Moulding shops that run presses of 100 to 220 tf lose output while the mould stands open for the parts to be taken. They need a take-out robot: a machine on the press's fixed platen that reaches between the open mould halves, takes the mouldings, carries them clear and lays them down beside the press.

The mouldings come from two cavities 100 mm apart. Each has a flat face of at least 30 x 90 mm, which stands upright in the mould and must lie level at set-down. Floor space beside the press is taken, so the controls must travel with the robot. The press may close only when the robot is clear, and a power or air failure must not drop the mouldings or the robot's moving parts into the mould.

The robot runs round the clock behind the press's guard fence. About 200 a year are needed.

| Item | Target or limit |
|---|---|
| Payload, gripping tool included | 3 kg |
| Stroke across the press | at least 1,500 mm |
| Stroke along the press axis | at least 450 mm |
| Vertical stroke | at least 650 mm, to 500 mm below the mounting face |
| 600 mm dive, each way, with 0.5 kg of mouldings | 0.2 s at most |
| 50 mm draw-off from the mould | 0.1 s at most |
| 1,500 mm carry | 0.9 s at most |
| Full cycle, continuous | 6 s |
| Height above mounting face, all positions | 1,300 mm at most |
| Length across the press | 2,700 mm at most |
| Mass | 375 kg at most |
| Mounting | press riser, eight M16: two rows 70 mm apart, pitch 70 mm |
| Supply | three-phase 200 V; air 0.49 MPa, 0.7 MPa at most |
| Press signals | EUROMAP 67 |

---

**What the mould-open time asks for**

Only the dive, the draw-off and the return hold the press up. A 600 mm dive in 0.2 s needs a light arm and a tool speed of several metres a second, so everything that need not enter the mould stays above it. Three straight axes suit this: a traverse across the press, a kick along its axis and a vertical lift. A wrist turns the parts level on the way out.

**Keeping 650 mm of dive under 1,300 mm**

A single sliding arm is the simplest lift. Its guide blocks span 185 mm from z = 530 mm, so its rail would end at 530 + 185 + 650 = 1,365 mm when raised, which is too high. I therefore use two stages. A column moves 375 mm, and a toothed belt looped round its back wall moves the arm twice as far, 750 mm. The highest point, a screw head on the raised column, reaches 1,167 mm.

The column is an aluminium channel, the arm a closed box 60 mm wide and 28 mm deep. Two CFRP strips are bonded to the arm's front, where bending strains it most. If the doubling belt parts, a catch lands on a urethane buffer 15 mm past the stroke.

**A frame that follows its bending moment**

The frame is a cantilever from the riser. About 125 kg moves along it, and the lift's reaction adds up to 2.6 kN. At full reach they bend it by (125 x 9.81 + 2,600) x 1.46 = 5.6 kN m at the foot's edge. The depth tapers with the moment, so the force in the top and belly plates stays near 22 kN along the slope. In the 124 x 8 mm belly that is 22 MPa, so stiffness should govern; sag, twist and weld fatigue are still to be worked out.

A full-depth box without windows would add about 53 kg and reach 388 kg, over the limit. The taper saves 38 kg of this and the web windows 15 kg.

At 200 a year, laser-cut S235 plate, welded and stress-relieved, needs no large casting tool. Welding distorts it, so foot and top are milled afterwards, with 2 mm of stock. An extruded aluminium beam on top carries a size 30 rail on each side.

The worst working load on those rails comes from the lift. Its 2.6 kN reaction and the slide's 0.2 kN act up to 0.79 m from the beam, which makes 2.2 kN m. Across the 144 mm between rail seats this is 15 kN, or 7.7 kN on each of two blocks. Blocks of this size are typically rated at 28 kN or more.

**Belts, and where the motors sit**

A ball screw of 40 mm lead would turn at 2,500 rpm or more for the 0.9 s carry. Over a 1.8 m span, a 32 mm screw whirls near 2,000 rpm. Toothed belts avoid that.

The traverse motor rides on the carriage and pulls itself along a fixed belt, which needs half the length of a closed loop. The kick motor stays on the kick frame, which keeps 5.4 kg off the slide. The lift motor sits on the slide: its 8.9 kg would double the 8 kg column.

The traverse and lift belts pass under two rollers and over a pulley. The rollers are 80 mm, the least for bending steel-cord belt backwards. At 1.9 kN of pretension each pulley loads its gearbox with 3.4 kN at rest, against bearings for 4 kN. Hard acceleration toward a near anchor adds to this, so the gearbox supplier must confirm those peaks.

**Force needed and force available**

- Traverse: the 0.9 s carry needs 7.5 m/s2 on 125 kg and the rotor, about 1.0 kN. The 1.5 kW motor with its 5:1 gearbox gives 1.9 kN peak, 0.64 kN continuous and up to 2.99 m/s. Four 0.4 s ramps in 6 s make a root-mean-square force of 0.52 kN.
- Kick: 50 mm in 0.1 s needs 20 m/s2 on about 44 kg with the rotor, 0.88 kN. The 1 kW motor gives 1.3 kN.
- Lift: 100 m/s2 at the tool needs 2.2 kN at the column, with the rotor and weight counted. The 2 kW motor gives 2.6 kN and 5.9 m/s at the tool. Its spring brake holds the column without power.

The kick also swings the lowered arm. At 30 m/s2, column, arm and payload put about 250 N m on the slide. Two gussets, in line with the kick rails 74 mm apart, take it as 3.4 kN each.

**Holding and turning the mouldings**

Flat faces suit vacuum. Six 25 mm cups at -85 kPa hold 6 x 491 mm2 x 0.085 = 250 N, and I count on half of that sideways. With a margin of two, 0.5 kg may be lifted at 100 m/s2, but 3 kg only at 11.

An air cylinder turns the wrist through 90 degrees, which is lighter than a fourth servo axis. Its 40 mm bore pulls 560 N at 0.49 MPa on an effective lever of at least 23.5 mm, giving about 12 N m after friction; 3 kg at its permitted lift needs 5 N m at the worst angle. End locks hold the wrist without air at either end of its turn, and a check valve holds the vacuum.

**Stops and the press's permission to close**

At full speed the traverse carries 0.5 x 125 x 2.99² = 560 J. Its 650 J absorber has 25 mm of stroke, so the mean force is 22 kN. The steel holder is therefore bolted through the aluminium beam into the steel frame. The kick has 120 J absorbers for 97 J, the lift 220 J for an estimated 180 J. With the rotor and a motor still driving, the kick brings 0.5 x 44 x 2.2² + 1,300 x 0.012 = 122 J, a miss, and the lift 180 + 2,600 x 0.015 = 219 J before its rotor. Both need larger absorbers or a lower speed; the traverse, at about 640 J, is at its limit.

Either lift stage could be left in the mould, so one switch reads the column and another the arm. The press may close only on both. Both are wired to the safety relay unit and pass through no I/O board.

**Making the moving parts**

Rail-bearing members are extrusions, with seats, slots and holes machined. The main carriage and slide pieces are milled from 6061. The kick frame is welded from laser-cut plate and milled on its two seats. Most covers are sheet steel. Rails, gearmotors, belts, chains, absorbers, valves and electrics are bought.

**Cables and the cabinet**

The cabinet hangs behind the frame's root, because the frame's side is taken by the traverse cable chain. Three further chains follow the kick, the column and the arm. In that order, the four bend radii are 75, 80, 70 and 40 mm.

**Assembly and service**

The frame takes beam, rails and stops first, then the carriage, kick frame and traverse drive. The lift is built on the bench while the column is open, so its belt clamps and guides are in view; it then goes onto the kick blocks as one unit. The lift drive, wrist, cabinet and covers follow. A deck hatch opens over the traverse pulley, and screws tension the three drive belts.

**Check against the brief**

- Strokes: met, at 1,700, 520 and 750 mm against 1,500, 450 and 650. The tool's centre reaches 585 mm below the mounting face, against 500.
- Payload of 3 kg: met at reduced acceleration. A 600 mm dive then takes 0.47 s.
- Dive with 0.5 kg: 0.16 s calculated; to be tested.
- Draw-off: 0.08 s calculated; to be tested.
- Carry: 0.71 s calculated at peak force; to be tested. Heating rules out that pace every 6 s, but 0.9 s is within the rating.
- Cycle of 6 s: to be tested with the vacuum's build-up and release.
- Running round the clock: not shown. It needs a life sum for rails, belts and chains over this cycle.
- Height 1,167 mm and length 2,412 mm: met, under 1,300 and 2,700 mm.
- Mass: 335 kg estimated; to be weighed.
- Two mouldings: met. The cups' two rows, 100 mm apart, each cover 25 x 85 mm of a 30 x 90 mm face.
- Level set-down: met by the 90 degree flip. Its 0.4 s is to be tested.
- Riser and supply: met, with eight M16 at 70 x 70 mm, three-phase 200 V and air at 0.49 MPa.
- Controls carried on the robot: met by the cabinet. The hand pendant plugs into it and is still to be chosen.
- Press signals: the controller has the press interface, but its round socket needs an adapter cable to the EUROMAP 67 connector; to be tested with it.
- Press closing only when the robot is clear: both arm-up switches are provided; the interlock is to be tested.
- Power or air failure: brake, end locks and check valve are provided; holding is to be tested.

The main weakness is the slender arm, which rings after a hard kick. Smoothed moves reduce this at some cost in time. Its settling time must be calculated against the 0.1 s draw-off; if it doesn't fit, the arm needs a stiffer section. The absorbers are sized for a single emergency blow, not repeated ones; once they are resized, their supplier must confirm those energies.

design.py (build123d, millimetres) builds the pieces and their assembly, and ends with product, the parts list, where each made piece names the folder of its shop programs. Its other words: bodies: what moves as one, the first standing still; joins: how the copies of a body hold; joints: a tree, each at 0 in the pose drawn; stops: copies that meet at the end of a range; loops: pins that close a linkage; couples: gears, screws, belts and cables; cables: drawn only; order: each copy with the way it comes from, and how far; show: about six seconds of the product at work; stands: false if it is held, hung or bolted down; mounted: what a wall, door or bench holds; slings: cloth or cord fast to two bodies; yearly: how many are made in a year; spec: the ratings, loads, sizes and flows of such a product; drives: what moves each axis; tools: tool points with their payload. Part 1 of 5:

FILE: design.py
"""Super-high-speed take-out robot for injection moulding machines: traverse, kick, two-stage lift and air wrist.

x runs along the kick frame to its tip, y along the traverse beam to its root, z up from the foot plate.
The frame and the carriage are drawn about the beam's middle plane; slide, column, arm and wrist about the arm's axis.
"""

import math
from collections import namedtuple
from functools import cache

from build123d import *


X, Y, Z = Vector(1, 0, 0), Vector(0, 1, 0), Vector(0, 0, 1)
CUT = Mode.SUBTRACT

# ---- Axes: travel from the pose as drawn to where a shock absorber is first touched; the controller's strokes of 1700, 520 and 375 lie inside
TRAVERSE_IN, TRAVERSE_OUT = 195, 1515
KICK_IN, KICK_OUT = 268, 254
LIFT_UP, LIFT_DOWN = 26, 351  # of the column; the arm goes twice as far
FLIP = 90
ARM_X = 534
ARM = Pos(ARM_X, 0, 0)

# ---- Standard parts
PITCH, FINE_PITCH = {3: 0.5, 4: 0.7, 5: 0.8, 6: 1, 8: 1.25, 10: 1.5, 12: 1.75, 16: 2}, 1.5
CLEARANCE = {3: 3.4, 4: 4.5, 5: 5.5, 6: 6.6, 8: 9, 10: 11, 12: 13.5}  # ISO 273
COUNTERBORE = {3: 6.5, 4: 8, 5: 10, 6: 11, 8: 15, 10: 18, 12: 20}
CAP_HEAD = {3: 5.5, 4: 7, 5: 8.5, 6: 10, 8: 13, 10: 16, 12: 18}
HEX_KEY = {3: 2.5, 4: 3, 5: 4, 6: 5, 8: 6, 10: 8, 12: 10}
WASHER = {5: (5.3, 10, 1), 6: (6.4, 12, 1.6)}  # ISO 7089
DOWEL = {"Frame dowel": (8, 24), "Stop dowel": (8, 20), "Slide dowel": (6, 16), "Deck dowel": (5, 16), "Tool dowel": (4, 12)}  # ISO 2338
LEAD_IN, BEARING_PRESS, DOWEL_PRESS, BUSH_PRESS = 0.5, 0.03, 0.03, 0.04
SLOT_PLAY, SLOT_FLOAT = 0.03, 1  # of a dowel in its slot: across, and each way along
STOP_PLAY = 0.1  # of two dowels that share a stop's blow, in their holes
RING_T, RING_REACH, RING_BARREL = 1, 16, 5  # ring terminal M5
CAP, BUTTON, SUNK = "ISO4762", "ISO7380", "ISO10642"
Guide = namedtuple("Guide", "width height waist pitch screw hole head sink top gap block_w block_l steel_l holes_l holes_w thread deep")
SIZE_30 = Guide(28, 26, 20.5, 120, 8, 9, 14, 12, 45, 6, 60, 97.4, 70, 40, 40, 8, 10)
SIZE_20 = Guide(20, 17.5, 14.6, 60, 5, 6, 9.5, 8.5, 30, 4.6, 44, 77.5, 50.5, 36, 32, 5, 6)
SIZE_15 = Guide(15, 15, 11, 60, 4, 4.5, 7.5, 5.3, 28, 4.3, 34, 61.4, 39.4, 26, 26, 4, 5)
MINI_15 = Guide(15, 10, 12.6, 40, 3, 3.5, 6, 4.5, 16, 4, 32, 58.8, 43.4, 25, 25, 3, 4)
Tooth = namedtuple("Tooth", "pitch land back height groove")  # land and back: from the pitch line
HTD_8, HTD_5 = Tooth(8, 0.7, 1.5, 3.4, 6), Tooth(5, 0.57, 1.13, 2.1, 3.5)
TOOTH_GAP = HTD_8.height + 0.2
Bearing = namedtuple("Bearing", "bore race outside width groove")  # groove: of the DIN 471 circlip beside it
B_6203 = Bearing(17, 24.4, 40, 12, 16.2)  # 2RS, clearance C3 for its tight seat
Absorber = namedtuple("Absorber", "thread stroke nose body cap nut nut_t reach")  # reach: from its tip to its holder's face
TRAVERSE_BUFFER = Absorber(33, 25, 35, 95, 25, 39, 7, 98)  # 650 J; 125 kg at 2.99 m/s bring 560
KICK_BUFFER = Absorber(16, 12, 16, 54, 12, 19, 6, 35)  # 120 J; 40 kg at 2.2 m/s bring 97
LIFT_BUFFER = Absorber(20, 15, 20, 60, 15, 24, 6, 33)  # 220 J; column and loaded arm bring 180
TaperBush = namedtuple("TaperBush", "d length")
BUSH_1008, BUSH_1210, BUSH_SLOPE = TaperBush(35.2, 22.3), TaperBush(47.6, 25.4), 4
Motor = namedtuple("Motor", "flange length ratio torque peak rpm")
TRAVERSE_MOTOR, KICK_MOTOR, LIFT_MOTOR = Motor(100, 137, 5, 4.77, 14.3, 4000), Motor(80, 140, 4, 3.18, 9.55, 3000), Motor(100, 164, 4, 6.37, 19.1, 4000)
GEARBOX_D, GEARBOX_L, GEARBOX_PILOT, GEARBOX_PCD, GEAR_EFFICIENCY = 80, 52, 60, 70, 0.95
PILOT_DEEP, SHAFT_HOLE, GEARBOX_GRIP = 4, 40, 5.5
SHAFT_D, SHAFT_SHOULDER, SHAFT_END = 20, 13, 52
KEY_W, KEY_Z = 6, (23, 51)  # DIN 6885 A
PULLEY_RIM = 4  # flange and play beside the belt
ROLLER_D = 80  # the least for the back of an HTD 8M belt with high-flex steel cord
SHOULDER, LOW_SHOULDER = 3, 2  # height of the datum edges that rails and blocks lie against
WELD_STOCK = 2  # milled off the seats of the welded frames


def pitch_radius(tooth, teeth):
    return tooth.pitch * teeth / math.tau


def row(first, pitch, count):
    return [first + k * pitch for k in range(count)]


def both(middle, half):
    return (middle - half, middle + half)


def grid(xs, ys, zs):
    """Every combination of the given places; a single number stands for itself."""
    xs, ys, zs = ([v] if isinstance(v, (int, float)) else v for v in (xs, ys, zs))
    return [Vector(x, y, z) for x in xs for y in ys for z in zs]


# ---- Traverse frame
HALF, WEB_T, TOP_T, FRAME_TOP = 72, 10, 18, 296
INSIDE, WEB_TOP = HALF - WEB_T, FRAME_TOP - 5
TIP_Y, KNEE_Y, HEEL_Y, FOOT_END_Y, ROOT_Y = -1755, -1088, -50, 260, 380
TIP_Z, KNEE_Z, ROOT_Z = 266, 206, 131
FOOT_HALF, FOOT_T, FOOT_Y = 84, 20, (-58, 268)
FOOT_HOLES = grid(both(0, 35), row(0, 70, 4), 0)  # 8 x M16 for the riser on the platen
BELLY_T, BELLY_IN = 8, 3
WINDOW_TOP, WINDOW_R = 277, 18
WINDOWS = [[(-791, WINDOW_TOP), (-791, 188), (-556, 146), (-535, WINDOW_TOP)], [(-485, WINDOW_TOP), (-512, 138), (-162, 74), (-162, WINDOW_TOP)], [(294, 268), (294, 92), (364, 150), (364, 268)]]
TIE_D, TIES = 18, [(-519, 226), (-138, 190)]
RIB_Y = (-44, 236)
SEAT_X, SEAT_TOP, SEAT_T = -300, 270, 20
BEAM_Y, BEAM_TOP = (TIP_Y, 385), 346
BEAM_SIDE, BEAM_ROOF, BEAM_FLOOR, BEAM_WEB, CHANNEL_X = 18, 12, 10, 12, (-56, -16)
RAIL_Z, RAIL_HOLES = 312, row(-1705, SIZE_30.pitch, 18)
END_COVER_HALF, END_COVER_T, END_COVER_Z = 98, 14, 289
STOP_X, STOP_W, STOP_L, STOP_HOLES = sum(CHANNEL_X) / 2, 39, 88, (51, 75)
STOP_FLOOR = FRAME_TOP + BEAM_FLOOR
STOP_Z = (STOP_FLOOR + BEAM_TOP) / 2
TRAY_T, TRAY_X, TRAY_LIP, TRAY_FLANGE, TRAY_SCREW_UP = 2, -242, 26, 21, 11
TRAY_Y, TRAY_Z, CHAIN_TRAY_Y, CHAIN_TRAY_Z = (-590, 355), 274, (-1250, -710), 231
DOG_T, DOG_W, HOME_DOG_L, OVERTRAVEL_DOG_L, SWITCH_GAP = 4, 16, 44, 60, 2
HOME_X, HOME_Y, OVERTRAVEL_X, OVERTRAVEL_Y, OVERTRAVEL_EARLY = -64, -125, 67, -60, 3
OVERTRAVEL_DOG_Y = (OVERTRAVEL_Y - TRAVERSE_OUT + OVERTRAVEL_EARLY - OVERTRAVEL_DOG_L / 2, OVERTRAVEL_Y + TRAVERSE_IN - OVERTRAVEL_EARLY + OVERTRAVEL_DOG_L / 2)
BELT_X, BELT_W, BELT_LAND = 20, 50, BEAM_TOP + 5
BELT_BACK = BELT_LAND + HTD_8.land + HTD_8.back
CLAMP_Y, CLAMP_L, CLAMP_ROWS = (-1577, 375), (64, 48), ((-20, 20), (-16, 3))  # at the tip and at the root
CLAMP_W, CLAMP_T, CLAMP_LIP, CLAMP_HOLES = 76, 5, 2, 30
GAP_PLAY, GAP_CORNER = 1.4, 1.6
TENSION_W, TENSION_L, TENSION_H, TENSION_Z, TENSION_REACH, TAKE_UP = 54, 26, 15, 8, 37, 4
ANCHOR_LUG = (-CLAMP_L[0] / 2 - 12, -CLAMP_L[0] / 2 - 4)

# ---- Traverse carriage
BLOCK_Y = (-125, 116)
STRIKER_Y, STRIKER_END, STRIKER_Z, STRIKER_T = (-50, 2), -90, (315, 361), 25
STOP_Y = (STRIKER_Y[0] - TRAVERSE_OUT - TRAVERSE_BUFFER.reach, STRIKER_Y[1] + TRAVERSE_IN + TRAVERSE_BUFFER.reach)
LEG_X, LEG_T = HALF + SIZE_30.top, 20
LEG_OUT = LEG_X + LEG_T
PLATE_Z, CARRIAGE_Y = (383, 413), (-178, 235)
FRONT_LEG_END, FRONT_LEG_Z, REAR_LEG_Z = 262, 264, 281
EAR_X, NOTCH_X, NOTCH_HALF = 250, 188, 105
SKIRT_T, SKIRT_X, SKIRT_Z = 2, 106, (261, 382)
DRIVE_Y, DRIVE_Z, DRIVE_TEETH = 63, 467, 28
DRIVE_FACE = BELT_X - BELT_W / 2 - PULLEY_RIM - SHAFT_SHOULDER
ROLLER_L, ROLLER_Y, ROLLER_Z = 56, both(DRIVE_Y, 48), BELT_BACK + ROLLER_D / 2
AXLE_L, AXLE_HOLES, AXLE_FLAT = 100, 42, 4
BRACKET_T, TRAVERSE_BRACKET_FOOT, TRAVERSE_BRACKET_HALF, KICK_BRACKET_FOOT, KICK_BRACKET_HALF = 12, 35, 66, 50, 62

# ---- Kick frame and kick drive
BASE_Z = (PLATE_Z[1], PLATE_Z[1] + 10)
KICK_X, KICK_HALF, KICK_WEB_T = (-282, 836), 150, 10
KICK_INSIDE = KICK_HALF - KICK_WEB_T
DECK_Z, DECK_NEAR, DECK_FAR = (522, 534), -152, 162
TAPER_END_X, KICK_TIP_Z, STRIP_T = 770, 512, 5
KICK_WINDOW = [(240, 503, 5), (240, 450, 5), (434, 484, 8), (434, 503, 8)]
KICK_RIB_X, KICK_RIB_T = 174, 8
HATCH_X, HATCH_Y, HATCH_LAP = (2, 130), (-30, 80), 11
WELL_END, WELL_FAR = 828, 72
KICK_BEAM_X, KICK_BEAM_Y, KICK_BEAM_TOP = (-9, 820), (95, DECK_FAR), 646
KICK_FRONT, KICK_WALL, KICK_FLOOR, KICK_RIDGE, CHANNEL_Z = 12, 5, 8, 4, 620
KICK_RAIL_X, KICK_RAIL_L, KICK_RAIL_Z = 376, 760, (561, 635)
KICK_RAIL_HOLES = row(KICK_RAIL_X - 6 * SIZE_20.pitch, SIZE_20.pitch, 13)
KICK_BELT_Y, KICK_BELT_W, KICK_TEETH, KICK_PULLEY_Z, KICK_PULLEY_X = 132, 30, 22, 610, (-79, 785)
KICK_FACE = KICK_BELT_Y - KICK_BELT_W / 2 - PULLEY_RIM - SHAFT_SHOULDER
KICK_AXLE_D, KICK_AXLE_GROOVE, KICK_AXLE_PLAY = 15, 14.3, 0.3
HOLDER_L, HOLDER_W, HOLDER_HOLES = 76, 24, (53, 67)
MID_Z = sum(KICK_RAIL_Z) / 2
BOX_X, BOX_Z, BOX_T, BOX_R = (KICK_X[0], -11), (DECK_Z[0] + 1, 754), 1.5, 8
NOTCH_Y, NOTCH_TOP, NOTCH_R = (-130, -84), 560, 5
VENT_X, VENT_Z, VENT_SIZE = row(-268, 15, 12), row(560, 20, 5), (7, 13)
KICK_TRAY_X, KICK_TRAY_Y, KICK_TRAY_LIP = (-9, 815), (-227, -112), 14
CAP_X, CAP_Y, CAP_R = (748, 827), (68, 170), 6.5

# ---- Kick slide and lift drive, about the arm's axis
BACK_X, BACK_Z = (-251, -52), (538, 663)
BACK_Y = (KICK_BEAM_Y[0] - SIZE_20.top - 12, KICK_BEAM_Y[0] - SIZE_20.top)
KICK_BLOCK_X, KICK_CLAMP_X, KICK_CLAMP_HALF, LUG_X, LUG_L = (-212, -106), -157, 56, -149, 30
KICK_STOP_X = (ARM_X + LUG_X - LUG_L / 2 - KICK_IN - KICK_BUFFER.reach, ARM_X + LUG_X + LUG_L / 2 + KICK_OUT + KICK_BUFFER.reach)
COLUMN_X, COLUMN_HALF, COLUMN_Z = (-32, 23), 58, (431, 1127)
WALL_X = (COLUMN_X[0] - SIZE_15.top - 12, COLUMN_X[0] - SIZE_15.top)
WALL_Z, WALL_BAND, WALL_EAR = (BACK_Z[0], 735), WALL_X[1] + 1.5, (70, 700)
GUSSET_T, GUSSET_END = 12, (-196, -80)
LIFT_PLATE_X, WING_Y, WING_Z, LOBE_Y, LOBE_Z = (-48, -36), (-228, -94), (572, 696), (-150, -140), 562
LIFT_HEEL_Y, HEEL_TOP, BOSS_X, BOSS_Y = (-106, -52), 636, -34, -79
LIFT_RAIL_Y, LIFT_RAIL_Z, LIFT_RAIL_L, LIFT_BLOCK_Z = 34, 785, 600, (561, 685)
LIFT_RAIL_HOLES = row(LIFT_RAIL_Z - 4.5 * SIZE_15.pitch, SIZE_15.pitch, 10)
LIFT_STOP_X, LIFT_STOP_Y = -47, -66
LIFT_STOP_Z = (WALL_Z[0] - LIFT_BUFFER.reach - LIFT_UP, HEEL_TOP + LIFT_BUFFER.reach + LIFT_DOWN)
LIFT_BELT_W, LIFT_TEETH, LIFT_PULLEY_Y, LIFT_PULLEY_Z, LIFT_LAND = 30, 22, -182, 628, -78
LIFT_BELT_X = LIFT_PLATE_X[0] + SHAFT_SHOULDER + PULLEY_RIM + LIFT_BELT_W / 2
LIFT_BACK = LIFT_LAND - HTD_8.land - HTD_8.back
LIFT_ROLLER_L, LIFT_ROLLER_Y, LIFT_ROLLER_Z = 34, LIFT_BACK - ROLLER_D / 2, both(LIFT_PULLEY_Z, 47)
CHEEK_X, CHEEK_END, AXLE_SEAT = (20, 34), -82, 3
SPACER_Y, SPACER_Z, SPACER_T, SPACER_HOLES = (-222, -166), both(LIFT_PULLEY_Z, 46), 12, (-206, -180)
UP_SWITCH_Y, UP_SWITCH_Z, UP_SWITCH_L, UP_SWITCH_GAP = COLUMN_HALF + 3, (720, 935), 50, 1  # one reads the column, one the arm
HOOD_X, HOOD_Y, HOOD_Z, HOOD_T, HOOD_CORNER, HOOD_DEPTH = (-102, CHEEK_X[1] + 2), -238, (577, 753), 2, (52, 40), -128
HOOD_SLOT_X, HOOD_SLOT_Z, HOOD_SLOT_W = row(-92, 8, 15), (598, 663), 3
BAR_X, BAR_Z = (-83, 32), (579, 591)
VALVE_PLATE_Y, VALVE_PLATE_T, VALVE_TOP, VALVE_W, VALVE_PITCH, EJECTOR_X = -116, 4, 646, 10, 10.5, 56

# ---- Column and arm
COLUMN_BACK, COLUMN_SIDE, COLUMN_CAP_T, COVER_T = 7, 8, 8, 3
FLOOR_X, COLUMN_INSIDE = COLUMN_X[0] + COLUMN_BACK, COLUMN_HALF - COLUMN_SIDE
COVER_WINDOW, TUBE_WINDOW, SIDE_GROOVE, SIDE_GROOVE_DEEP = ((-41, -17), (885, 1098)), ((FLOOR_X + LOW_SHOULDER, 12), (785, 825)), ((-1, 8), (870, 1028)), 5
ANCHOR_X, TOP_ANCHOR_Z, LOW_ANCHOR_Z, ANCHOR_SCREW_X, ANCHOR_T = (-47, 11), (1055, 1111), (COLUMN_Z[0], LIFT_STOP_Z[0]), 17, 6
TAIL_X, TAIL_T, TAIL_TOP, LUG_TIP, LIFT_STRIKER_Z = (COLUMN_X[0], -2), 15, 530, -56, (975, 1050)
FOOT_RIM_X, FOOT_RIM_TOP, JACK_Y = (27, 46), 460, -COLUMN_HALF - 8
UP_DOG_X, UP_DOG_REACH, UP_DOG_T = (COLUMN_X[0], -12), (-40, 10), 6
ARM_BOX_X, ARM_HALF, ARM_LEG_T, ARM_FRONT, ARM_WEB_T, ARM_FLANGE_T, ARM_Z = (FLOOR_X + MINI_15.top, 19), 30, 7, 3, 4, 6, (378, 1030)
ARM_BAND = ARM_BOX_X[0] - 1.5
ARM_SLOTS, ARM_SLOT_W, ARM_WINDOW = [(405, 520), (545, 800)], 24, ((-2, 16), (920, 985))
FACING_T, FACING_Y, FACING_W, FACING_Z = 3, 21.5, 15, (390, 900)
ARM_RAIL_Y, ARM_RAIL_Z, ARM_RAIL_L, ARM_BLOCK_Z = 33, 710, 640, (492, 622)
ARM_RAIL_HOLES = row(ARM_RAIL_Z - 7.5 * MINI_15.pitch, MINI_15.pitch, 16)
ARM_BUFFER_X, ARM_BUFFER_Y, ARM_BUFFER_H, CATCH_L, CATCH_OUT = (-2, 22), both(-40.5, 9), 40, 36, -49
CATCH_DROP = LIFT_DOWN + LIFT_BUFFER.stroke
CATCH_Z = COLUMN_Z[0] + ARM_BUFFER_H + CATCH_DROP
DOUBLER_W, DOUBLER_TEETH, DOUBLER_Z, DOUBLER_CLAMP_Z = 15, 20, (463, 1093), (673, 993)
DOUBLER_X = (WALL_BAND + ARM_BAND) / 2
DOUBLER_R = pitch_radius(HTD_5, DOUBLER_TEETH)
PAD_T = round(DOUBLER_X - WALL_BAND - DOUBLER_R - HTD_5.back, 1)
GRIP_STAND = round(PAD_T + HTD_5.back + HTD_5.land, 1)
GRIP_L, GRIP_W, GRIP_T, GRIP_HOLES, GRIP_SUNK, PAD_HOLES = 70, 32, 5, (11.5, 18), 3.3, (-25, 0, 25)
FORK_HALF, FORK_GAP, FORK_T, FORK_REACH, FORK_TIP, FORK_THROAT, FORK_HOLES, FORK_SLACK = 19, 22, 16, 32, 9, 19, 12, 3

# ---- Wrist and tool
HEAD_X, HEAD_HALF, HEAD_Z = (-27, 23), 56, (366, ARM_Z[0])
SIDE_Y, SIDE_X = (46, 54), (-26, 16)
PIVOT, CRANK_R, REAR_PIVOT = Vector(10, 0, 190), 35, Vector(-6, 0, 350)
CRANK = PIVOT + Vector(-1, 0, -1) * CRANK_R * math.sin(math.radians(FLIP / 2))
PIN_D, SHORT_PIN_D, BUSH_D, BUSH_L, BUSH_FLANGE = 10, 8, 12, 10, 1
FLIP_HALF = SIDE_Y[0] - BUSH_FLANGE - 0.2
BORE, BARREL_D, ROD_D, EYE_W, END_LOCK_D = 40, 46, 12, 16, 15
BARREL_END, BORE_Z, PISTON_L, PORT_Z, REED_Z = 104, (26, 88), 12, (20, 96), (42, 74)
ROD_OUT = (REAR_PIVOT - CRANK).length
STROKE = ROD_OUT - (REAR_PIVOT - Vector(CRANK.X, 0, 2 * PIVOT.Z - CRANK.Z)).length
TOOL_X, TOOL_Z, TOOL_HALF = (26, 32), (70, 170), 62
CUP_D, CUP_Y, CUP_Z, CUP_SEAT, CUP_TIP = 25, 50, (83, 113, 143), 38, 88
BARB_X, BLOCK_PORT_Z = TOOL_X[1] + 7, row(105, 8, 3)
COUPLING, COUPLING_L, COUPLING_INLET = Vector(TOOL_X[0], -CUP_Y, 128), 49, 41
ELBOW_WAY = Z.rotate(Axis.X, -25)  # turned inward, so that its tube passes the wrist's side when the tool flips

# ---- Cabinet
CABINET_X, CABINET_Y, CABINET_Z = (-447, 53), (ROOT_Y + SEAT_T, 638), (131, 526)
CHASSIS_T, DOOR_T, DOOR_R, DOOR_LAP = 4, 2, 12, 8
PANEL_Y = CABINET_Y[0] + CHASSIS_T
FAN_Y, FAN_Z, FAN_SIZE, FAN_T, FAN_HOLES, GRILLE_SIZE = 562, (248, 345), 80, 25, 71.5, 88
Unit = namedtuple("Unit", "width height depth terminals places")  # on the cabinet's back wall
AMPLIFIER = Unit(70, 160, 160, 4, [(-270, 430), (-190, 430), (-110, 430)])
RESISTOR = Unit(40, 150, 25, 2, [(-30, 430)])
CONTROLLER = Unit(45, 160, 120, 4, [(-345, 430)])
BREAKER = Unit(54, 90, 75, 3, [(-405, 205)])
FILTER = Unit(55, 90, 90, 2, [(-330, 205)])
CONTACTOR = Unit(45, 90, 95, 2, [(-215, 205), (-150, 205)])
SUPPLY = Unit(60, 90, 115, 2, [(-65, 205)])
EARTH_BAR = Unit(44, 50, 15, 2, [(-265, 205)])
FUSES = Unit(150, 44, 60, 2, [(-55, 303)])
UNIT_FOOT_T, UNIT_FOOT_L, TERMINAL_H = 6, 12, 10
BOARD_SIZE, BOARD_T, BOARD_HOLES, STANDOFF_H = (100, 56), 1.6, (46, 24), 8
BOARD_PLUGS, PLUG_H = {"bus": (-44, 0), "outputs": (0, 22), "inputs": (0, -22)}, 10
LOOM_Y, LOOM_Z, WELL_Y, LAYER = 612, 299, -62, 8
SOCKET_Y, SOCKET_Z, SOCKET_D, GLAND_Z, GLAND_D = 560, (330, 390), 28, 205, 25
ISOLATOR_Z, ISOLATOR_BODY, ISOLATOR_DEEP, ISOLATOR_PLATE, ISOLATOR_HOLES = 268, 48, 55, 72, 30
REGULATOR_X, REGULATOR_Z, REGULATOR_HOLES, AIR_PORT = -365, 314, 48, 30
DUMP_X, DUMP_HALF, DUMP_HOLES = -285, 18, (12, -29)
EXIT_X, EXIT_Z, EXIT_R = both(-190, 46), (280, 312), 10

# ---- Cable chains: outside width, place across, then the middle of the bend and the tips of the two ends
CHAIN_H, CHAIN_SIDE, CHAIN_BAR, CHAIN_END, ARM_CHAIN_H, ARM_CHAIN_WALL = 30, 5, 4, 30, 15, 2
TRAVERSE_CHAIN_W, TRAVERSE_CHAIN_X, TRAVERSE_CHAIN_BEND, TRAVERSE_CHAIN_ENDS = 90, -190, -890, (-745, -90)
KICK_CHAIN_W, KICK_CHAIN_Y, KICK_CHAIN_BEND, KICK_CHAIN_ENDS = 50, -190, 712, (438, ARM_X + 12)
LIFT_CHAIN_W, LIFT_CHAIN_X, LIFT_CHAIN_BEND, LIFT_CHAIN_ENDS = 44, 93, 1052, (655, 955)
ARM_CHAIN_W, ARM_CHAIN_X, ARM_CHAIN_BEND, ARM_CHAIN_ENDS = 24, 10, 1052, (838, 1000)
TRAVERSE_CHAIN_Z = (CHAIN_TRAY_Z + TRAY_T + CHAIN_H / 2, BASE_Z[0] - CHAIN_H / 2)
KICK_CHAIN_Z = (DECK_Z[1] + TRAY_T + CHAIN_H / 2, WING_Z[1] + CHAIN_H / 2)
LIFT_CHAIN_Y = (VALVE_PLATE_Y + VALVE_PLATE_T + CHAIN_H / 2, COLUMN_HALF - CHAIN_H / 2)
ARM_CHAIN_Y = (COLUMN_INSIDE - ARM_CHAIN_H / 2, -ARM_HALF - ARM_CHAIN_H / 2)


def place(at, z=Z, x=None):
    """Where a piece goes: its origin, and the ways that its own z and x point."""
    return Plane(Vector(at), x_dir=x, z_dir=z).location


ORIGIN = {"frame": Pos(), "carriage": Pos(), "slide": ARM, "column": ARM, "arm": ARM, "cylinder": ARM, "tool": ARM}
PATTERNS, PINNED = [], []


class Screws:
    """Like screws on one link: the points under their heads, the way their shanks point, the grip before the thread, and how deep the heads are sunk."""

    def __init__(self, link, kind, d, length, way, points, grip, sunk=0):
        self.link, self.kind, self.d, self.length, self.way, self.points, self.grip, self.sunk = link, kind, d, length, way, points, grip, sunk
        self.piece = f"{ {CAP: 'Cap', BUTTON: 'Button', SUNK: 'Sunk'}[kind]} screw M{d}x{length}"
        before = sum(len(p.points) for p in PATTERNS if p.piece == self.piece)
        self.names = [f"{self.piece}-{before + k + 1}" for k in range(len(points))]
        PATTERNS.append(self)


class Dowels:
    """Like dowel pins on one link: the piece that they are pressed into, the way into it, the points where they cross the joint, and how deep they sit."""

    def __init__(self, link, piece, host, way, points, pressed, copy=1):
        self.link, self.piece, self.host, self.way, self.points, self.pressed = link, piece, f"{host}-{copy}", way, points, pressed
        self.d, self.length = DOWEL[piece]
        before = sum(len(p.points) for p in PINNED if p.piece == piece)
        self.names = [f"{piece}-{before + k + 1}" for k in range(len(points))]
        PINNED.append(self)


def block_holes(guide, middles):
    return [m + s * guide.holes_l / 2 for m in middles for s in (-1, 1)]


def gearbox_holes(middle):
    return both(middle, GEARBOX_PCD / 2 * math.sin(math.radians(45)))


def feet(unit):
    return [Vector(x, PANEL_Y + UNIT_FOOT_T, z + s * (unit.height + UNIT_FOOT_L) / 2) for x, z in unit.places for s in (-1, 1)]


SIDES = (1, -1)
TRAVERSE_DRIVE = place((DRIVE_FACE, DRIVE_Y, DRIVE_Z), X, -Y)
KICK_DRIVE = place((KICK_PULLEY_X[0], KICK_FACE, KICK_PULLEY_Z), Y, Z)
LIFT_DRIVE = place((LIFT_PLATE_X[0], LIFT_PULLEY_Y, LIFT_PULLEY_Z), X, Z)
BOARDS = [place((-408, PANEL_Y + STANDOFF_H, 455), Y, Z), place((-215, 25, DECK_Z[1] + STANDOFF_H), Z, X)]
BOARD_POSTS = [[(at * Pos(p)).position for p in grid(both(0, BOARD_HOLES[0]), both(0, BOARD_HOLES[1]), 0)] for at in BOARDS]
GEARBOX_TAPS = grid(gearbox_holes(0), gearbox_holes(0), 0)
TENSIONERS = {"frame": place((BELT_X, CLAMP_Y[0] + ANCHOR_LUG[0] - TENSION_REACH, BEAM_TOP), Z, X), "carriage": place((KICK_PULLEY_X[0] - KICK_BRACKET_HALF - TENSION_REACH, KICK_FACE + BRACKET_T / 2, DECK_Z[1]), Z, -Y)}
TENSION_HOLES = grid(both(0, 11), TENSION_L / 2, TENSION_H - 6.5)

# Screws of the frame. On every link, screws without a lock nut are set with medium threadlocker, but for those of covers and earth wires.
BEAM_SCREWS = Screws("frame", CAP, 8, 25, -Z, grid(-STOP_X, row(-1700, 280, 8), STOP_FLOOR), BEAM_FLOOR, sunk=BEAM_TOP - STOP_FLOOR)
CHANNEL_SCREWS = Screws("frame", CAP, 8, 25, -Z, grid(STOP_X, row(-1520, 280, 7), STOP_FLOOR), BEAM_FLOOR)
BOND_SCREW = Screws("frame", BUTTON, 8, 10, -X, grid(HALF, 163, 57), 0)  # takes the earth strap from the press
RAIL_SCREWS = [Screws("frame", CAP, 8, 30, -s * X, grid(s * (HALF + 14), RAIL_HOLES, RAIL_Z), 14) for s in SIDES]
END_COVER_SCREWS = [Screws("frame", CAP, 5, 20, s * Y, grid(both(0, 64), y - s * 9, RAIL_Z), 9, sunk=END_COVER_T - 9) for s, y in zip(SIDES, BEAM_Y)]
STOP_SCREWS = Screws("frame", CAP, 12, 50, -Z, grid(STOP_X, [y - s * d for s, y in zip(SIDES, STOP_Y) for d in STOP_HOLES], BEAM_TOP - 15), BEAM_TOP - 15 - FRAME_TOP, sunk=15)
TRAY_SCREWS = Screws("frame", BUTTON, 5, 10, X, grid(-HALF - TRAY_T, (*row(-560, 180, 3), 200, 335), TRAY_Z + TRAY_SCREW_UP), TRAY_T)
CHAIN_TRAY_SCREWS = Screws("frame", BUTTON, 5, 10, X, grid(-HALF - TRAY_T, row(-1220, 200, 3), CHAIN_TRAY_Z + TRAY_SCREW_UP), TRAY_T)
CLAMP_SCREWS = [Screws("frame", SUNK, 6, 25, -Z, grid(both(BELT_X, CLAMP_HOLES), [y + d for d in rows], BELT_BACK + CLAMP_T), BELT_BACK + CLAMP_T - BEAM_TOP) for y, rows in zip(CLAMP_Y, CLAMP_ROWS)]
TENSION_BLOCK_SCREWS = [Screws(link, CAP, 6, 20, -Z, [(at * Pos(p)).position for p in TENSION_HOLES], TENSION_HOLES[0].Z, sunk=7) for link, at in TENSIONERS.items()]
TENSION_SCREWS = [Screws(link, CAP, 6, 45, way, [at.position + Z * TENSION_Z], TENSION_REACH) for (link, at), way in zip(TENSIONERS.items(), (Y, X))]
DOG_SCREWS = Screws("frame", SUNK, 4, 12, -Z, grid(HOME_X, both(HOME_Y, 14), BEAM_TOP + DOG_T), DOG_T)
OVERTRAVEL_SCREWS = [Screws("frame", SUNK, 4, 12, -Z, grid(OVERTRAVEL_X, both(y, 20), BEAM_TOP + DOG_T), DOG_T) for y in OVERTRAVEL_DOG_Y]
CABINET_SCREWS = Screws("frame", CAP, 8, 20, -Y, grid((-270, 25), PANEL_Y, (155, 252)), CHASSIS_T)
UNIT_SCREWS = Screws("frame", CAP, 4, 10, -Y, [p for unit in (AMPLIFIER, RESISTOR, CONTROLLER, BREAKER, FILTER, CONTACTOR, SUPPLY, EARTH_BAR, FUSES) for p in feet(unit)], UNIT_FOOT_T)
FAN_SCREWS = Screws("frame", CAP, 4, 35, X, grid(CABINET_X[1] - CHASSIS_T - FAN_T, both(FAN_Y, FAN_HOLES / 2), [z + d for z in FAN_Z for d in both(0, FAN_HOLES / 2)]), FAN_T + CHASSIS_T)
REGULATOR_SCREWS = Screws("frame", CAP, 4, 10, Y, grid(both(REGULATOR_X, REGULATOR_HOLES), CABINET_Y[0] - UNIT_FOOT_T, REGULATOR_Z), UNIT_FOOT_T)
DUMP_SCREWS = Screws("frame", CAP, 4, 10, Y, grid(both(DUMP_X, DUMP_HOLES[0]), CABINET_Y[0] - UNIT_FOOT_T, REGULATOR_Z + DUMP_HOLES[1]), UNIT_FOOT_T)
ISOLATOR_SCREWS = Screws("frame", CAP, 4, 10, X, grid(CABINET_X[0] - UNIT_FOOT_T, both(SOCKET_Y, ISOLATOR_HOLES), both(ISOLATOR_Z, ISOLATOR_HOLES)), UNIT_FOOT_T)
DOOR_SCREWS = Screws("frame", BUTTON, 4, 6, -Y, grid((CABINET_X[0] + 18, CABINET_X[1] - 18), CABINET_Y[1] + DOOR_T, (170, 487)), DOOR_T)
COVER_EARTH = Screws("frame", BUTTON, 5, 12, -Y, grid(EARTH_BAR.places[0][0], CABINET_Y[1] + DOOR_T, 170), DOOR_T + RING_T)
BOARD_SCREWS = [Screws(link, CAP, 3, 6, -up, [p + up * BOARD_T for p in posts], BOARD_T) for link, up, posts in zip(("frame", "carriage"), (Y, Z), BOARD_POSTS)]
CHAIN_FIXED_SCREWS = Screws("frame", BUTTON, 5, 14, -Z, grid(both(TRAVERSE_CHAIN_X, 25), TRAVERSE_CHAIN_ENDS[0] - 15, CHAIN_TRAY_Z + TRAY_T + CHAIN_BAR), CHAIN_BAR + TRAY_T)

# Screws of the carriage
LEG_SCREWS = [Screws("carriage", CAP, 8, 20, -s * X, grid(s * (LEG_X + 11), block_holes(SIZE_30, BLOCK_Y), both(RAIL_Z, SIZE_30.holes_w / 2)), 11, sunk=9) for s in SIDES]
PLATE_SCREWS = [Screws("carriage", CAP, 8, 35, -Z, grid(s * (LEG_X + LEG_T / 2), row(-150, 100, 4), PLATE_Z[1] - 9), 21, sunk=9) for s in SIDES]
BASE_SCREWS = Screws("carriage", CAP, 10, 30, -Z, grid((-101, -32, 108, 209), both(0, 165), BASE_Z[1]), BASE_Z[1] - BASE_Z[0])
STRIKER_SCREWS = Screws("carriage", CAP, 12, 35, -Z, grid(STOP_X, (-70, -10), PLATE_Z[1] - 13), PLATE_Z[1] - 13 - PLATE_Z[0], sunk=13)
AXLE_SCREWS = Screws("carriage", CAP, 6, 20, Z, grid(both(BELT_X, AXLE_HOLES), ROLLER_Y, ROLLER_Z - AXLE_FLAT), 2 * AXLE_FLAT)
MANIFOLD_SCREWS = Screws("carriage", CAP, 5, 25, Z, grid((-5, 85), -164, PLATE_Z[0] - 14), 14, sunk=6)
SKIRT_SCREWS = [Screws("carriage", BUTTON, 4, 10, s * Y, grid(LEG_X + 9, y - s * SKIRT_T, (285, 360)), SKIRT_T) for s, y in zip(SIDES, (CARRIAGE_Y[0], FRONT_LEG_END))]
TRAVERSE_BRACKET_SCREWS = Screws("carriage", CAP, 8, 20, -Z, grid(both(DRIVE_FACE - 18, 8.5), both(DRIVE_Y, 53), BASE_Z[1] + BRACKET_T), BRACKET_T)
TRAVERSE_GEARBOX_SCREWS = Screws("carriage", CAP, 6, 16, -X, grid(DRIVE_FACE + GEARBOX_GRIP, gearbox_holes(DRIVE_Y), gearbox_holes(DRIVE_Z)), GEARBOX_GRIP, sunk=BRACKET_T - GEARBOX_GRIP)
CHAIN_MOVING_SCREWS = Screws("carriage", BUTTON, 5, 12, Z, grid(both(TRAVERSE_CHAIN_X, 25), TRAVERSE_CHAIN_ENDS[1] - 15, BASE_Z[0] - CHAIN_BAR), CHAIN_BAR)
DECK_SCREWS = Screws("carriage", SUNK, 5, 20, -Z, grid(row(-225, 132, 8), both(0, KICK_HALF - KICK_WEB_T / 2), DECK_Z[1]), DECK_Z[1] - DECK_Z[0])
EYE_PLUGS = [Screws("carriage", BUTTON, 8, 10, -s * Y, grid(-72, s * KICK_HALF, 508), 0) for s in SIDES]  # close the threads for lifting eyes
DECK_EARTH = Screws("carriage", BUTTON, 5, 8, -Z, grid(-135, 0, DECK_Z[1] + RING_T), RING_T)
HATCH_SCREWS = Screws("carriage", BUTTON, 4, 10, -Z, grid((HATCH_X[0] - 5, HATCH_X[1] + 5), both(0, 5 - HATCH_Y[0]), DECK_Z[1] + BOX_T), BOX_T)
DRIVE_COVER_SCREWS = Screws("carriage", BUTTON, 4, 10, X, grid(KICK_X[0] - BOX_T, both(0, KICK_HALF - KICK_WEB_T / 2), (440, 505)), BOX_T)
KICK_BEAM_SCREWS = Screws("carriage", CAP, 6, 20, -Z, grid(row(30, 115, 7), 124, DECK_Z[1] + KICK_FLOOR), KICK_FLOOR, sunk=CHANNEL_Z - DECK_Z[1])
KICK_RAIL_SCREWS = Screws("carriage", CAP, 5, 20, Y, grid(KICK_RAIL_HOLES, KICK_BEAM_Y[0] - 9, KICK_RAIL_Z), 9)
KICK_STOP_SCREWS = Screws("carriage", CAP, 6, 25, Y, grid([x - s * d for s, x in zip(SIDES, KICK_STOP_X) for d in HOLDER_HOLES], KICK_BEAM_Y[0] - 14, MID_Z), 14, sunk=HOLDER_W - 14)
KICK_BRACKET_SCREWS = Screws("carriage", CAP, 6, 25, -Z, grid(both(KICK_PULLEY_X[0], 50), both(KICK_FACE - 24, 10), DECK_Z[1] + BRACKET_T + WASHER[6][2]), BRACKET_T + WASHER[6][2])
KICK_GEARBOX_SCREWS = Screws("carriage", CAP, 6, 16, -Y, grid(gearbox_holes(KICK_PULLEY_X[0]), KICK_FACE + GEARBOX_GRIP, gearbox_holes(KICK_PULLEY_Z)), GEARBOX_GRIP, sunk=BRACKET_T - GEARBOX_GRIP)
KICK_TRAY_SCREWS = Screws("carriage", BUTTON, 5, 10, -Z, grid(row(20, 245, 4), -124, DECK_Z[1] + TRAY_T), TRAY_T)
KICK_CHAIN_SCREWS = Screws("carriage", BUTTON, 5, 14, -Z, grid((KICK_CHAIN_ENDS[0] + 8, KICK_CHAIN_ENDS[0] + 22), KICK_CHAIN_Y, DECK_Z[1] + TRAY_T + CHAIN_BAR), CHAIN_BAR + TRAY_T)
BOX_SCREWS = [Screws("carriage", BUTTON, 4, 10, s * Y, grid((-258, -144), y - s * BOX_T, DECK_Z[0] + 7), BOX_T) for s, y in zip(SIDES, (DECK_NEAR, DECK_FAR))]
CAP_SCREWS = Screws("carriage", BUTTON, 4, 10, -Z, grid((762, 808), KICK_BEAM_Y[0] + KICK_FRONT / 2, KICK_BEAM_TOP + BOX_T), BOX_T)

# Screws of the slide
BACK_SCREWS = [Screws("slide", CAP, 5, 12, Y, grid(block_holes(SIZE_20, KICK_BLOCK_X), BACK_Y[1] - 7, both(z, SIZE_20.holes_w / 2)), 7, sunk=5) for z in KICK_RAIL_Z]
WALL_SCREWS = Screws("slide", CAP, 6, 20, -Y, grid(sum(WALL_X) / 2, BACK_Y[0] + 5.5, (561, 600, 621, 642)), 5.5, sunk=6.5)
GUSSET_BACK_SCREWS = Screws("slide", CAP, 6, 20, -Y, grid(row(-180, 40, 3), BACK_Y[0] + 5.5, KICK_RAIL_Z), 5.5, sunk=6.5)
GUSSET_WALL_SCREWS = Screws("slide", CAP, 6, 20, -X, grid(WALL_X[0] + 5.5, (-68, -34, 4), KICK_RAIL_Z), 5.5, sunk=8)
LUG_SCREWS = Screws("slide", CAP, 6, 16, Y, grid(both(LUG_X, 7.5), BACK_Y[1] - 5.5, MID_Z), 5.5, sunk=6.5)
HEEL_SCREWS = Screws("slide", CAP, 8, 30, X, grid(WALL_X[0], -93, row(549, 38, 3)), WALL_X[1] - WALL_X[0])
LIFT_BLOCK_SCREWS = Screws("slide", CAP, 4, 12, X, grid(WALL_X[1] - 7.5, [y + d for y in both(0, LIFT_RAIL_Y) for d in both(0, SIZE_15.holes_w / 2)], block_holes(SIZE_15, LIFT_BLOCK_Z)), 7.5, sunk=4.5)
LIFT_GEARBOX_SCREWS = Screws("slide", CAP, 6, 16, -X, grid(LIFT_PLATE_X[0] + GEARBOX_GRIP, gearbox_holes(LIFT_PULLEY_Y), gearbox_holes(LIFT_PULLEY_Z)), GEARBOX_GRIP, sunk=BRACKET_T - GEARBOX_GRIP)
AXLE_WALL_SCREWS = Screws("slide", CAP, 6, 20, X, grid(LIFT_PLATE_X[0], LIFT_ROLLER_Y, LIFT_ROLLER_Z), BRACKET_T - AXLE_SEAT)
AXLE_CHEEK_SCREWS = Screws("slide", CAP, 6, 16, -X, grid(CHEEK_X[1] - 6, LIFT_ROLLER_Y, LIFT_ROLLER_Z), 5, sunk=6)
WALL_EARTH = Screws("slide", BUTTON, 5, 8, X, grid(WALL_X[0] - RING_T, 0, 724), RING_T)
SPACER_WALL_SCREWS = Screws("slide", CAP, 6, 20, X, grid(LIFT_PLATE_X[0], SPACER_HOLES, SPACER_Z), BRACKET_T)
SPACER_CHEEK_SCREWS = Screws("slide", CAP, 6, 16, -X, grid(CHEEK_X[1] - 6, SPACER_HOLES, SPACER_Z), 8, sunk=6)
BAR_SCREWS = [Screws("slide", SUNK, 4, 16, Y, grid(x + 6, HOOD_Y + HOOD_T, sum(BAR_Z) / 2), 8) for x in (LIFT_PLATE_X[0], CHEEK_X[0])]
HOOD_FACE_SCREWS = Screws("slide", BUTTON, 4, 10, Y, grid((-77, 6), HOOD_Y, sum(BAR_Z) / 2), HOOD_T)
HOOD_SIDE_SCREW = Screws("slide", BUTTON, 4, 10, -X, grid(HOOD_X[1], -196, 640), HOOD_T)
BELT_ARM_SCREWS = Screws("slide", CAP, 5, 20, -Z, grid(both(KICK_CLAMP_X, 10), sum(BACK_Y) / 2, BACK_Z[1] + 10), 10)
KICK_LAND = round(KICK_PULLEY_Z + pitch_radius(HTD_8, KICK_TEETH) - HTD_8.land, 1)
KICK_SEAT = KICK_LAND + CLAMP_LIP
KICK_CLAMP_SCREWS = Screws("slide", CAP, 4, 45, -Z, grid(row(KICK_CLAMP_X - 42, 28, 4), both(KICK_BELT_Y, 19), BACK_Z[1] + 10), BACK_Z[1] + 10 - KICK_SEAT)
GRIP_SCREWS = [Screws(link, CAP, 3, 10, s * X, grid(x + s * GRIP_SUNK, both(0, GRIP_HOLES[0]), both(z, GRIP_HOLES[1])), GRIP_STAND - GRIP_SUNK) for link, s, x, z in zip(("slide", "arm"), SIDES, (WALL_BAND, ARM_BAND), DOUBLER_CLAMP_Z)]
SLIDE_PAD_SCREWS = Screws("slide", CAP, 5, 20, X, grid(WALL_X[0], 0, [DOUBLER_CLAMP_Z[0] + d for d in PAD_HOLES]), WALL_BAND - WALL_X[0])
VALVE_PLATE_SCREWS = Screws("slide", CAP, 5, 12, -X, grid(CHEEK_X[1] + VALVE_PLATE_T, -97, (622, 642)), VALVE_PLATE_T)
VALVE_SCREWS = Screws("slide", CAP, 4, 10, -Y, grid((62, 108), VALVE_PLATE_Y + VALVE_PLATE_T + UNIT_FOOT_T, 594), UNIT_FOOT_T)
EJECTOR_SCREWS = Screws("slide", CAP, 3, 20, Y, grid(EJECTOR_X, VALVE_PLATE_Y - 17, (604, 630)), 17)
KICK_CHAIN_END_SCREWS = Screws("slide", BUTTON, 5, 12, -Z, grid(sum(CHEEK_X) / 2, both(KICK_CHAIN_Y, 12), WING_Z[1] + CHAIN_BAR), CHAIN_BAR)
LIFT_CHAIN_SCREWS = Screws("slide", BUTTON, 4, 8, -Y, grid(both(LIFT_CHAIN_X, 9), LIFT_CHAIN_Y[0] - CHAIN_H / 2 + CHAIN_BAR, LIFT_CHAIN_ENDS[0] + 9), CHAIN_BAR)

# Screws of the column
LIFT_RAIL_SCREWS = Screws("column", CAP, 4, 16, X, grid(COLUMN_X[0] - 9.7, both(0, LIFT_RAIL_Y), LIFT_RAIL_HOLES), 9.7)
ARM_BLOCK_SCREWS = Screws("column", CAP, 3, 10, X, grid(FLOOR_X - 6.5, [y + d for y in both(0, ARM_RAIL_Y) for d in both(0, MINI_15.holes_w / 2)], block_holes(MINI_15, ARM_BLOCK_Z)), 6.5, sunk=2.5)
COVER_SCREWS = Screws("column", SUNK, 3, 10, -X, grid(COLUMN_X[1] + COVER_T, both(0, COLUMN_HALF - COLUMN_SIDE / 2), row(490, 120, 6)), COVER_T)
COLUMN_CAP_SCREWS = [Screws("column", SUNK, 4, 20, s * Z, grid(row(-18, 13, 3), both(0, COLUMN_HALF - COLUMN_SIDE / 2 - 0.5), z - s * COLUMN_CAP_T), COLUMN_CAP_T) for s, z in zip(SIDES, COLUMN_Z)]
FORK_SCREWS = [Screws("column", CAP, 5, length, s * Z, grid(DOUBLER_X, both(0, FORK_HOLES), z - s * COLUMN_CAP_T), abs(z - axle) - FORK_REACH + COLUMN_CAP_T) for s, z, axle, length in zip(SIDES, COLUMN_Z, DOUBLER_Z, (16, 20))]
FORK_LOCK, FORK_LOCK_L = Vector(DOUBLER_X, 0, DOUBLER_Z[1] + FORK_REACH), 12  # a set screw presses against the two that draw the top fork up
JACK_SCREWS = [Screws("column", CAP, 6, length, s * Z, grid(LIFT_BELT_X, JACK_Y, z - s * COLUMN_CAP_T), abs(z - anchor) + COLUMN_CAP_T) for s, z, anchor, length in zip(SIDES, COLUMN_Z, (COLUMN_Z[0], TOP_ANCHOR_Z[1]), (20, 40))]
ARM_BUFFER_SCREW = Screws("column", SUNK, 5, 20, Z, grid(sum(ARM_BUFFER_X) / 2, sum(ARM_BUFFER_Y) / 2, COLUMN_Z[0] - COLUMN_CAP_T), COLUMN_CAP_T)
ANCHOR_ROWS, ANCHOR_HOLES = [row(TOP_ANCHOR_Z[1] - 42, 18, 3), row(LOW_ANCHOR_Z[0] + 8, 16, 3)], both(LIFT_BELT_X, 22)
ANCHOR_FACE = LIFT_BACK - ANCHOR_T
TOP_ANCHOR_SCREWS = Screws("column", CAP, 5, 16, Y, grid(ANCHOR_SCREW_X, JACK_Y - WASHER[5][2], row(TOP_ANCHOR_Z[0] + 10, 18, 3)), -COLUMN_HALF - JACK_Y + WASHER[5][2])
TOP_CLAMP_SCREWS = Screws("column", CAP, 5, 20, Y, grid(ANCHOR_HOLES, ANCHOR_FACE, ANCHOR_ROWS[0]), LIFT_LAND - ANCHOR_FACE)
LOW_ANCHOR_SCREWS = Screws("column", CAP, 5, 35, Y, grid(ANCHOR_SCREW_X, ANCHOR_FACE, ANCHOR_ROWS[1]), -COLUMN_HALF - ANCHOR_FACE)
LOW_CLAMP_SCREWS = Screws("column", CAP, 5, 20, Y, grid(ANCHOR_HOLES[0], ANCHOR_FACE, ANCHOR_ROWS[1]), LIFT_LAND - ANCHOR_FACE)
TAIL_SCREW, LIFT_STRIKER_SCREW = [Screws("column", CAP, 6, 16, Y, grid(LIFT_BELT_X, -COLUMN_HALF - 8.5, z), 8.5, sunk=TAIL_T - 8.5) for z in (500, 1012)]
GREASE_PLUG = Screws("column", BUTTON, 5, 8, Y, grid(-6, -COLUMN_HALF, 780), 0)  # closes the way for greasing the arm's rail
UP_DOG_SCREWS = Screws("column", SUNK, 4, 12, -Y, grid(-20, COLUMN_HALF + UP_DOG_T, (692, 718)), UP_DOG_T)
ARM_CHAIN_SCREWS = Screws("column", SUNK, 3, 12, -Y, grid(ARM_CHAIN_X, COLUMN_HALF, both(ARM_CHAIN_ENDS[0] + CHAIN_END / 2, 7)), COLUMN_SIDE)
HANGER_SCREWS = Screws("column", BUTTON, 5, 10, -Y, grid((-10, 10), COLUMN_HALF + VALVE_PLATE_T, (950, 980)), VALVE_PLATE_T)
LIFT_CHAIN_END_SCREWS = Screws("column", BUTTON, 4, 8, Y, grid(both(LIFT_CHAIN_X, 9), COLUMN_HALF - CHAIN_BAR, LIFT_CHAIN_ENDS[1] + 9), CHAIN_BAR)

# Screws of the arm and the tool
ARM_RAIL_SCREWS = Screws("arm", CAP, 3, 10, X, grid(ARM_BOX_X[0] - 5.5, both(0, ARM_RAIL_Y), ARM_RAIL_HOLES), 5.5)
ARM_PAD_SCREWS = Screws("arm", CAP, 5, 10, -X, grid(ARM_BAND + ARM_WEB_T, 0, [DOUBLER_CLAMP_Z[1] + d for d in PAD_HOLES]), ARM_WEB_T)
CATCH_SCREWS = Screws("arm", CAP, 6, 16, Y, grid(8, -ARM_HALF - 9, (CATCH_Z + 12, CATCH_Z + 26)), 9, sunk=10)

ARM_DOG_SCREWS = Screws("arm", SUNK, 3, 6, -X, grid(ARM_BOX_X[1] + FACING_T, 0, (903, 920)), FACING_T)
ARM_CHAIN_END_SCREWS = Screws("arm", SUNK, 3, 10, Y, grid(ARM_CHAIN_X, -ARM_HALF - CHAIN_BAR, both(ARM_CHAIN_ENDS[1] + CHAIN_END / 2, 7)), CHAIN_BAR)
HEAD_SCREWS = Screws("arm", CAP, 4, 20, Z, grid(both(sum(ARM_BOX_X) / 2, 8), both(0, ARM_HALF - ARM_LEG_T / 2), HEAD_Z[0]), HEAD_Z[1] - HEAD_Z[0])
SIDE_SCREWS = Screws("arm", CAP, 4, 20, -Z, grid((-19, 9), both(0, sum(SIDE_Y) / 2), HEAD_Z[1]), HEAD_Z[1] - HEAD_Z[0])
TOOL_SCREWS = Screws("tool", CAP, 5, 16, -X, grid(TOOL_X[1], both(0, 22), (128, 158)), TOOL_X[1] - TOOL_X[0])
VACUUM_BLOCK_SCREWS = Screws("tool", CAP, 4, 20, -X, grid(TOOL_X[1] + 15, 0, (98, 128)), 15)

# Dowels set the axes square to each other and take the shear of belts and stops.
# A pair that locates meets a hole and a slot; a stop's pair lies in line with the blow, so it meets two holes with a little play and both pins bear
BEAM_DOWELS = Dowels("frame", "Frame dowel", "Top plate", -Z, grid(STOP_X, (-1380, 20), FRAME_TOP), 14)
LEG_DOWELS = Dowels("carriage", "Frame dowel", "Front leg", -Z, grid(LEG_X + LEG_T / 2, both(0, 100), PLATE_Z[0]), 12)
BASE_DOWELS = Dowels("carriage", "Frame dowel", "Carriage plate", -Z, grid(38, both(0, 165), BASE_Z[0]), 14)
DECK_DOWELS = [Dowels("carriage", "Deck dowel", "Kick web", -Z, grid(237, y, DECK_Z[0]), 8, n) for n, y in enumerate(both(0, KICK_HALF - KICK_WEB_T / 2), 1)]
KICK_BEAM_DOWELS = Dowels("carriage", "Deck dowel", "Kick deck", -Z, grid((87, 662), 124, DECK_Z[1]), 8)
WALL_DOWELS = Dowels("slide", "Slide dowel", "Slide wall", -Y, grid(sum(WALL_X) / 2, BACK_Y[0], (586, 655)), 8)
BELT_ARM_DOWELS = Dowels("slide", "Slide dowel", "Slide back", -Z, grid(both(KICK_CLAMP_X, 22), sum(BACK_Y) / 2, BACK_Z[1]), 8)
HEEL_DOWELS = Dowels("slide", "Stop dowel", "Lift plate", X, grid(WALL_X[1], -93, row(568, 38, 2)), 10)
TAIL_DOWELS, LIFT_STRIKER_DOWELS = [Dowels("column", "Stop dowel", "Column", Y, grid(LIFT_BELT_X, -COLUMN_HALF, zs), COLUMN_SIDE) for zs in ((458, 520), (985, 1040))]
TOOL_DOWELS = Dowels("tool", "Tool dowel", "Flip bracket", -X, [Vector(TOOL_X[0], -22, 143), Vector(TOOL_X[0], 12, 150)], 6)  # unlike, so that a tool goes on one way only


# ---- Features


def outline(*corners):
    """A closed outline through corners (u, v), or (u, v, radius) where it is rounded."""
    edges, spans = [], []
    for k, corner in enumerate(corners):
        p, radius = Vector(corner[:2]), corner[2] if len(corner) > 2 else 0
        back, on = ((Vector(corners[j % len(corners)][:2]) - p).normalized() for j in (k - 1, k + 1))
        half = math.radians(back.get_angle(on)) / 2
        reach = radius / math.tan(half)
        spans.append((p + back * reach, p + (back + on).normalized() * (radius / math.sin(half) - radius) if radius else None, p + on * reach))
    for (start, middle, end), (following, _, _) in zip(spans, spans[1:] + spans[:1]):
        if middle is not None:
            edges.append(Edge.make_three_point_arc(start, middle, end))
        if (following - end).length > 1e-6:
            edges.append(Edge.make_line(end, following))
    return Wire(edges)


def rect(us, vs, radius=0):
    return outline(*[(us[i], vs[j], radius) for i, j in ((0, 0), (1, 0), (1, 1), (0, 1))])


def circle(u, v, d):
    return Wire.make_circle(d / 2, Plane((u, v, 0)))


def prism(axis, span, shape, windows=(), mode=Mode.ADD):
    """Sketches shapes across an axis (X: y, z; Y: x, z; Z: x, y) and extrudes them over the span."""
    plane = Plane.YZ if axis is X else Plane.XZ if axis is Y else Plane.XY
    shapes = shape if isinstance(shape, list) else [shape]
    with BuildSketch(Plane(axis * min(span), plane.x_dir, plane.z_dir)) as sketch:
        add([Face(s, list(windows)) for s in shapes])
    extrude(sketch.sketch, amount=abs(span[1] - span[0]), dir=axis, mode=mode)


def block(xs, ys, zs, mode=Mode.ADD):
    prism(Z, zs, rect(xs, ys), mode=mode)


def rounds(points, way, d, length, mode=Mode.ADD):
    """Cylinders from the points along a way."""
    add([Solid.make_cylinder(d / 2, length, Plane(Vector(p), z_dir=way)) for p in points], mode=mode)


def turned(*profile, mode=Mode.ADD):
    """Revolves an outline of (radius, z) about z."""
    with BuildSketch(Plane.XZ) as sketch:
        add(Face(outline(*profile)))
    revolve(sketch.sketch, Axis.Z, mode=mode)


def fold(axis, span, path, thickness, radius):
    """Sheet bent along the axis: its middle follows the path, with that inside radius."""
    points, sides = [Vector(p) for p in path], []
    ways = [(b - a).normalized() for a, b in zip(points, points[1:])]
    for side in (1, -1):
        corners = []
        for k, p in enumerate(points):
            before, after = ways[max(k - 1, 0)], ways[min(k, len(ways) - 1)]
            out = (Z.cross(before) + Z.cross(after)) * (side * thickness / 2 / (1 + before.dot(after)))
            turn = before.cross(after).Z * side
            corners.append(((p + out).X, (p + out).Y, 0 if abs(turn) < 1e-9 else radius if turn > 0 else radius + thickness))
        sides.append(corners)
    prism(axis, span, outline(*sides[0], *sides[1][::-1]))


def clearance(*patterns, shift=0):
    """Clearance holes for screws, with their counterbores or countersinks. shift: along x, from the screws' link to this piece's."""
    for screws in patterns:
        points = [p + X * shift for p in screws.points]
        rounds(points, screws.way, CLEARANCE[screws.d], screws.grip, CUT)
        if screws.sunk:
            rounds(points, -screws.way, COUNTERBORE[screws.d], screws.sunk, CUT)
        if screws.kind == SUNK:
            add([Solid.make_cone(1.12 * screws.d, screws.d / 2, 0.62 * screws.d, Plane(p, z_dir=screws.way)) for p in points], mode=CUT)


def seat(points, way, d, depth):
    """Reamed holes, each with a lead-in."""
    rounds(points, way, d, depth, CUT)
    add([Solid.make_cone(d / 2 + LEAD_IN, d / 2, LEAD_IN, Plane(Vector(p), z_dir=way)) for p in points], mode=CUT)
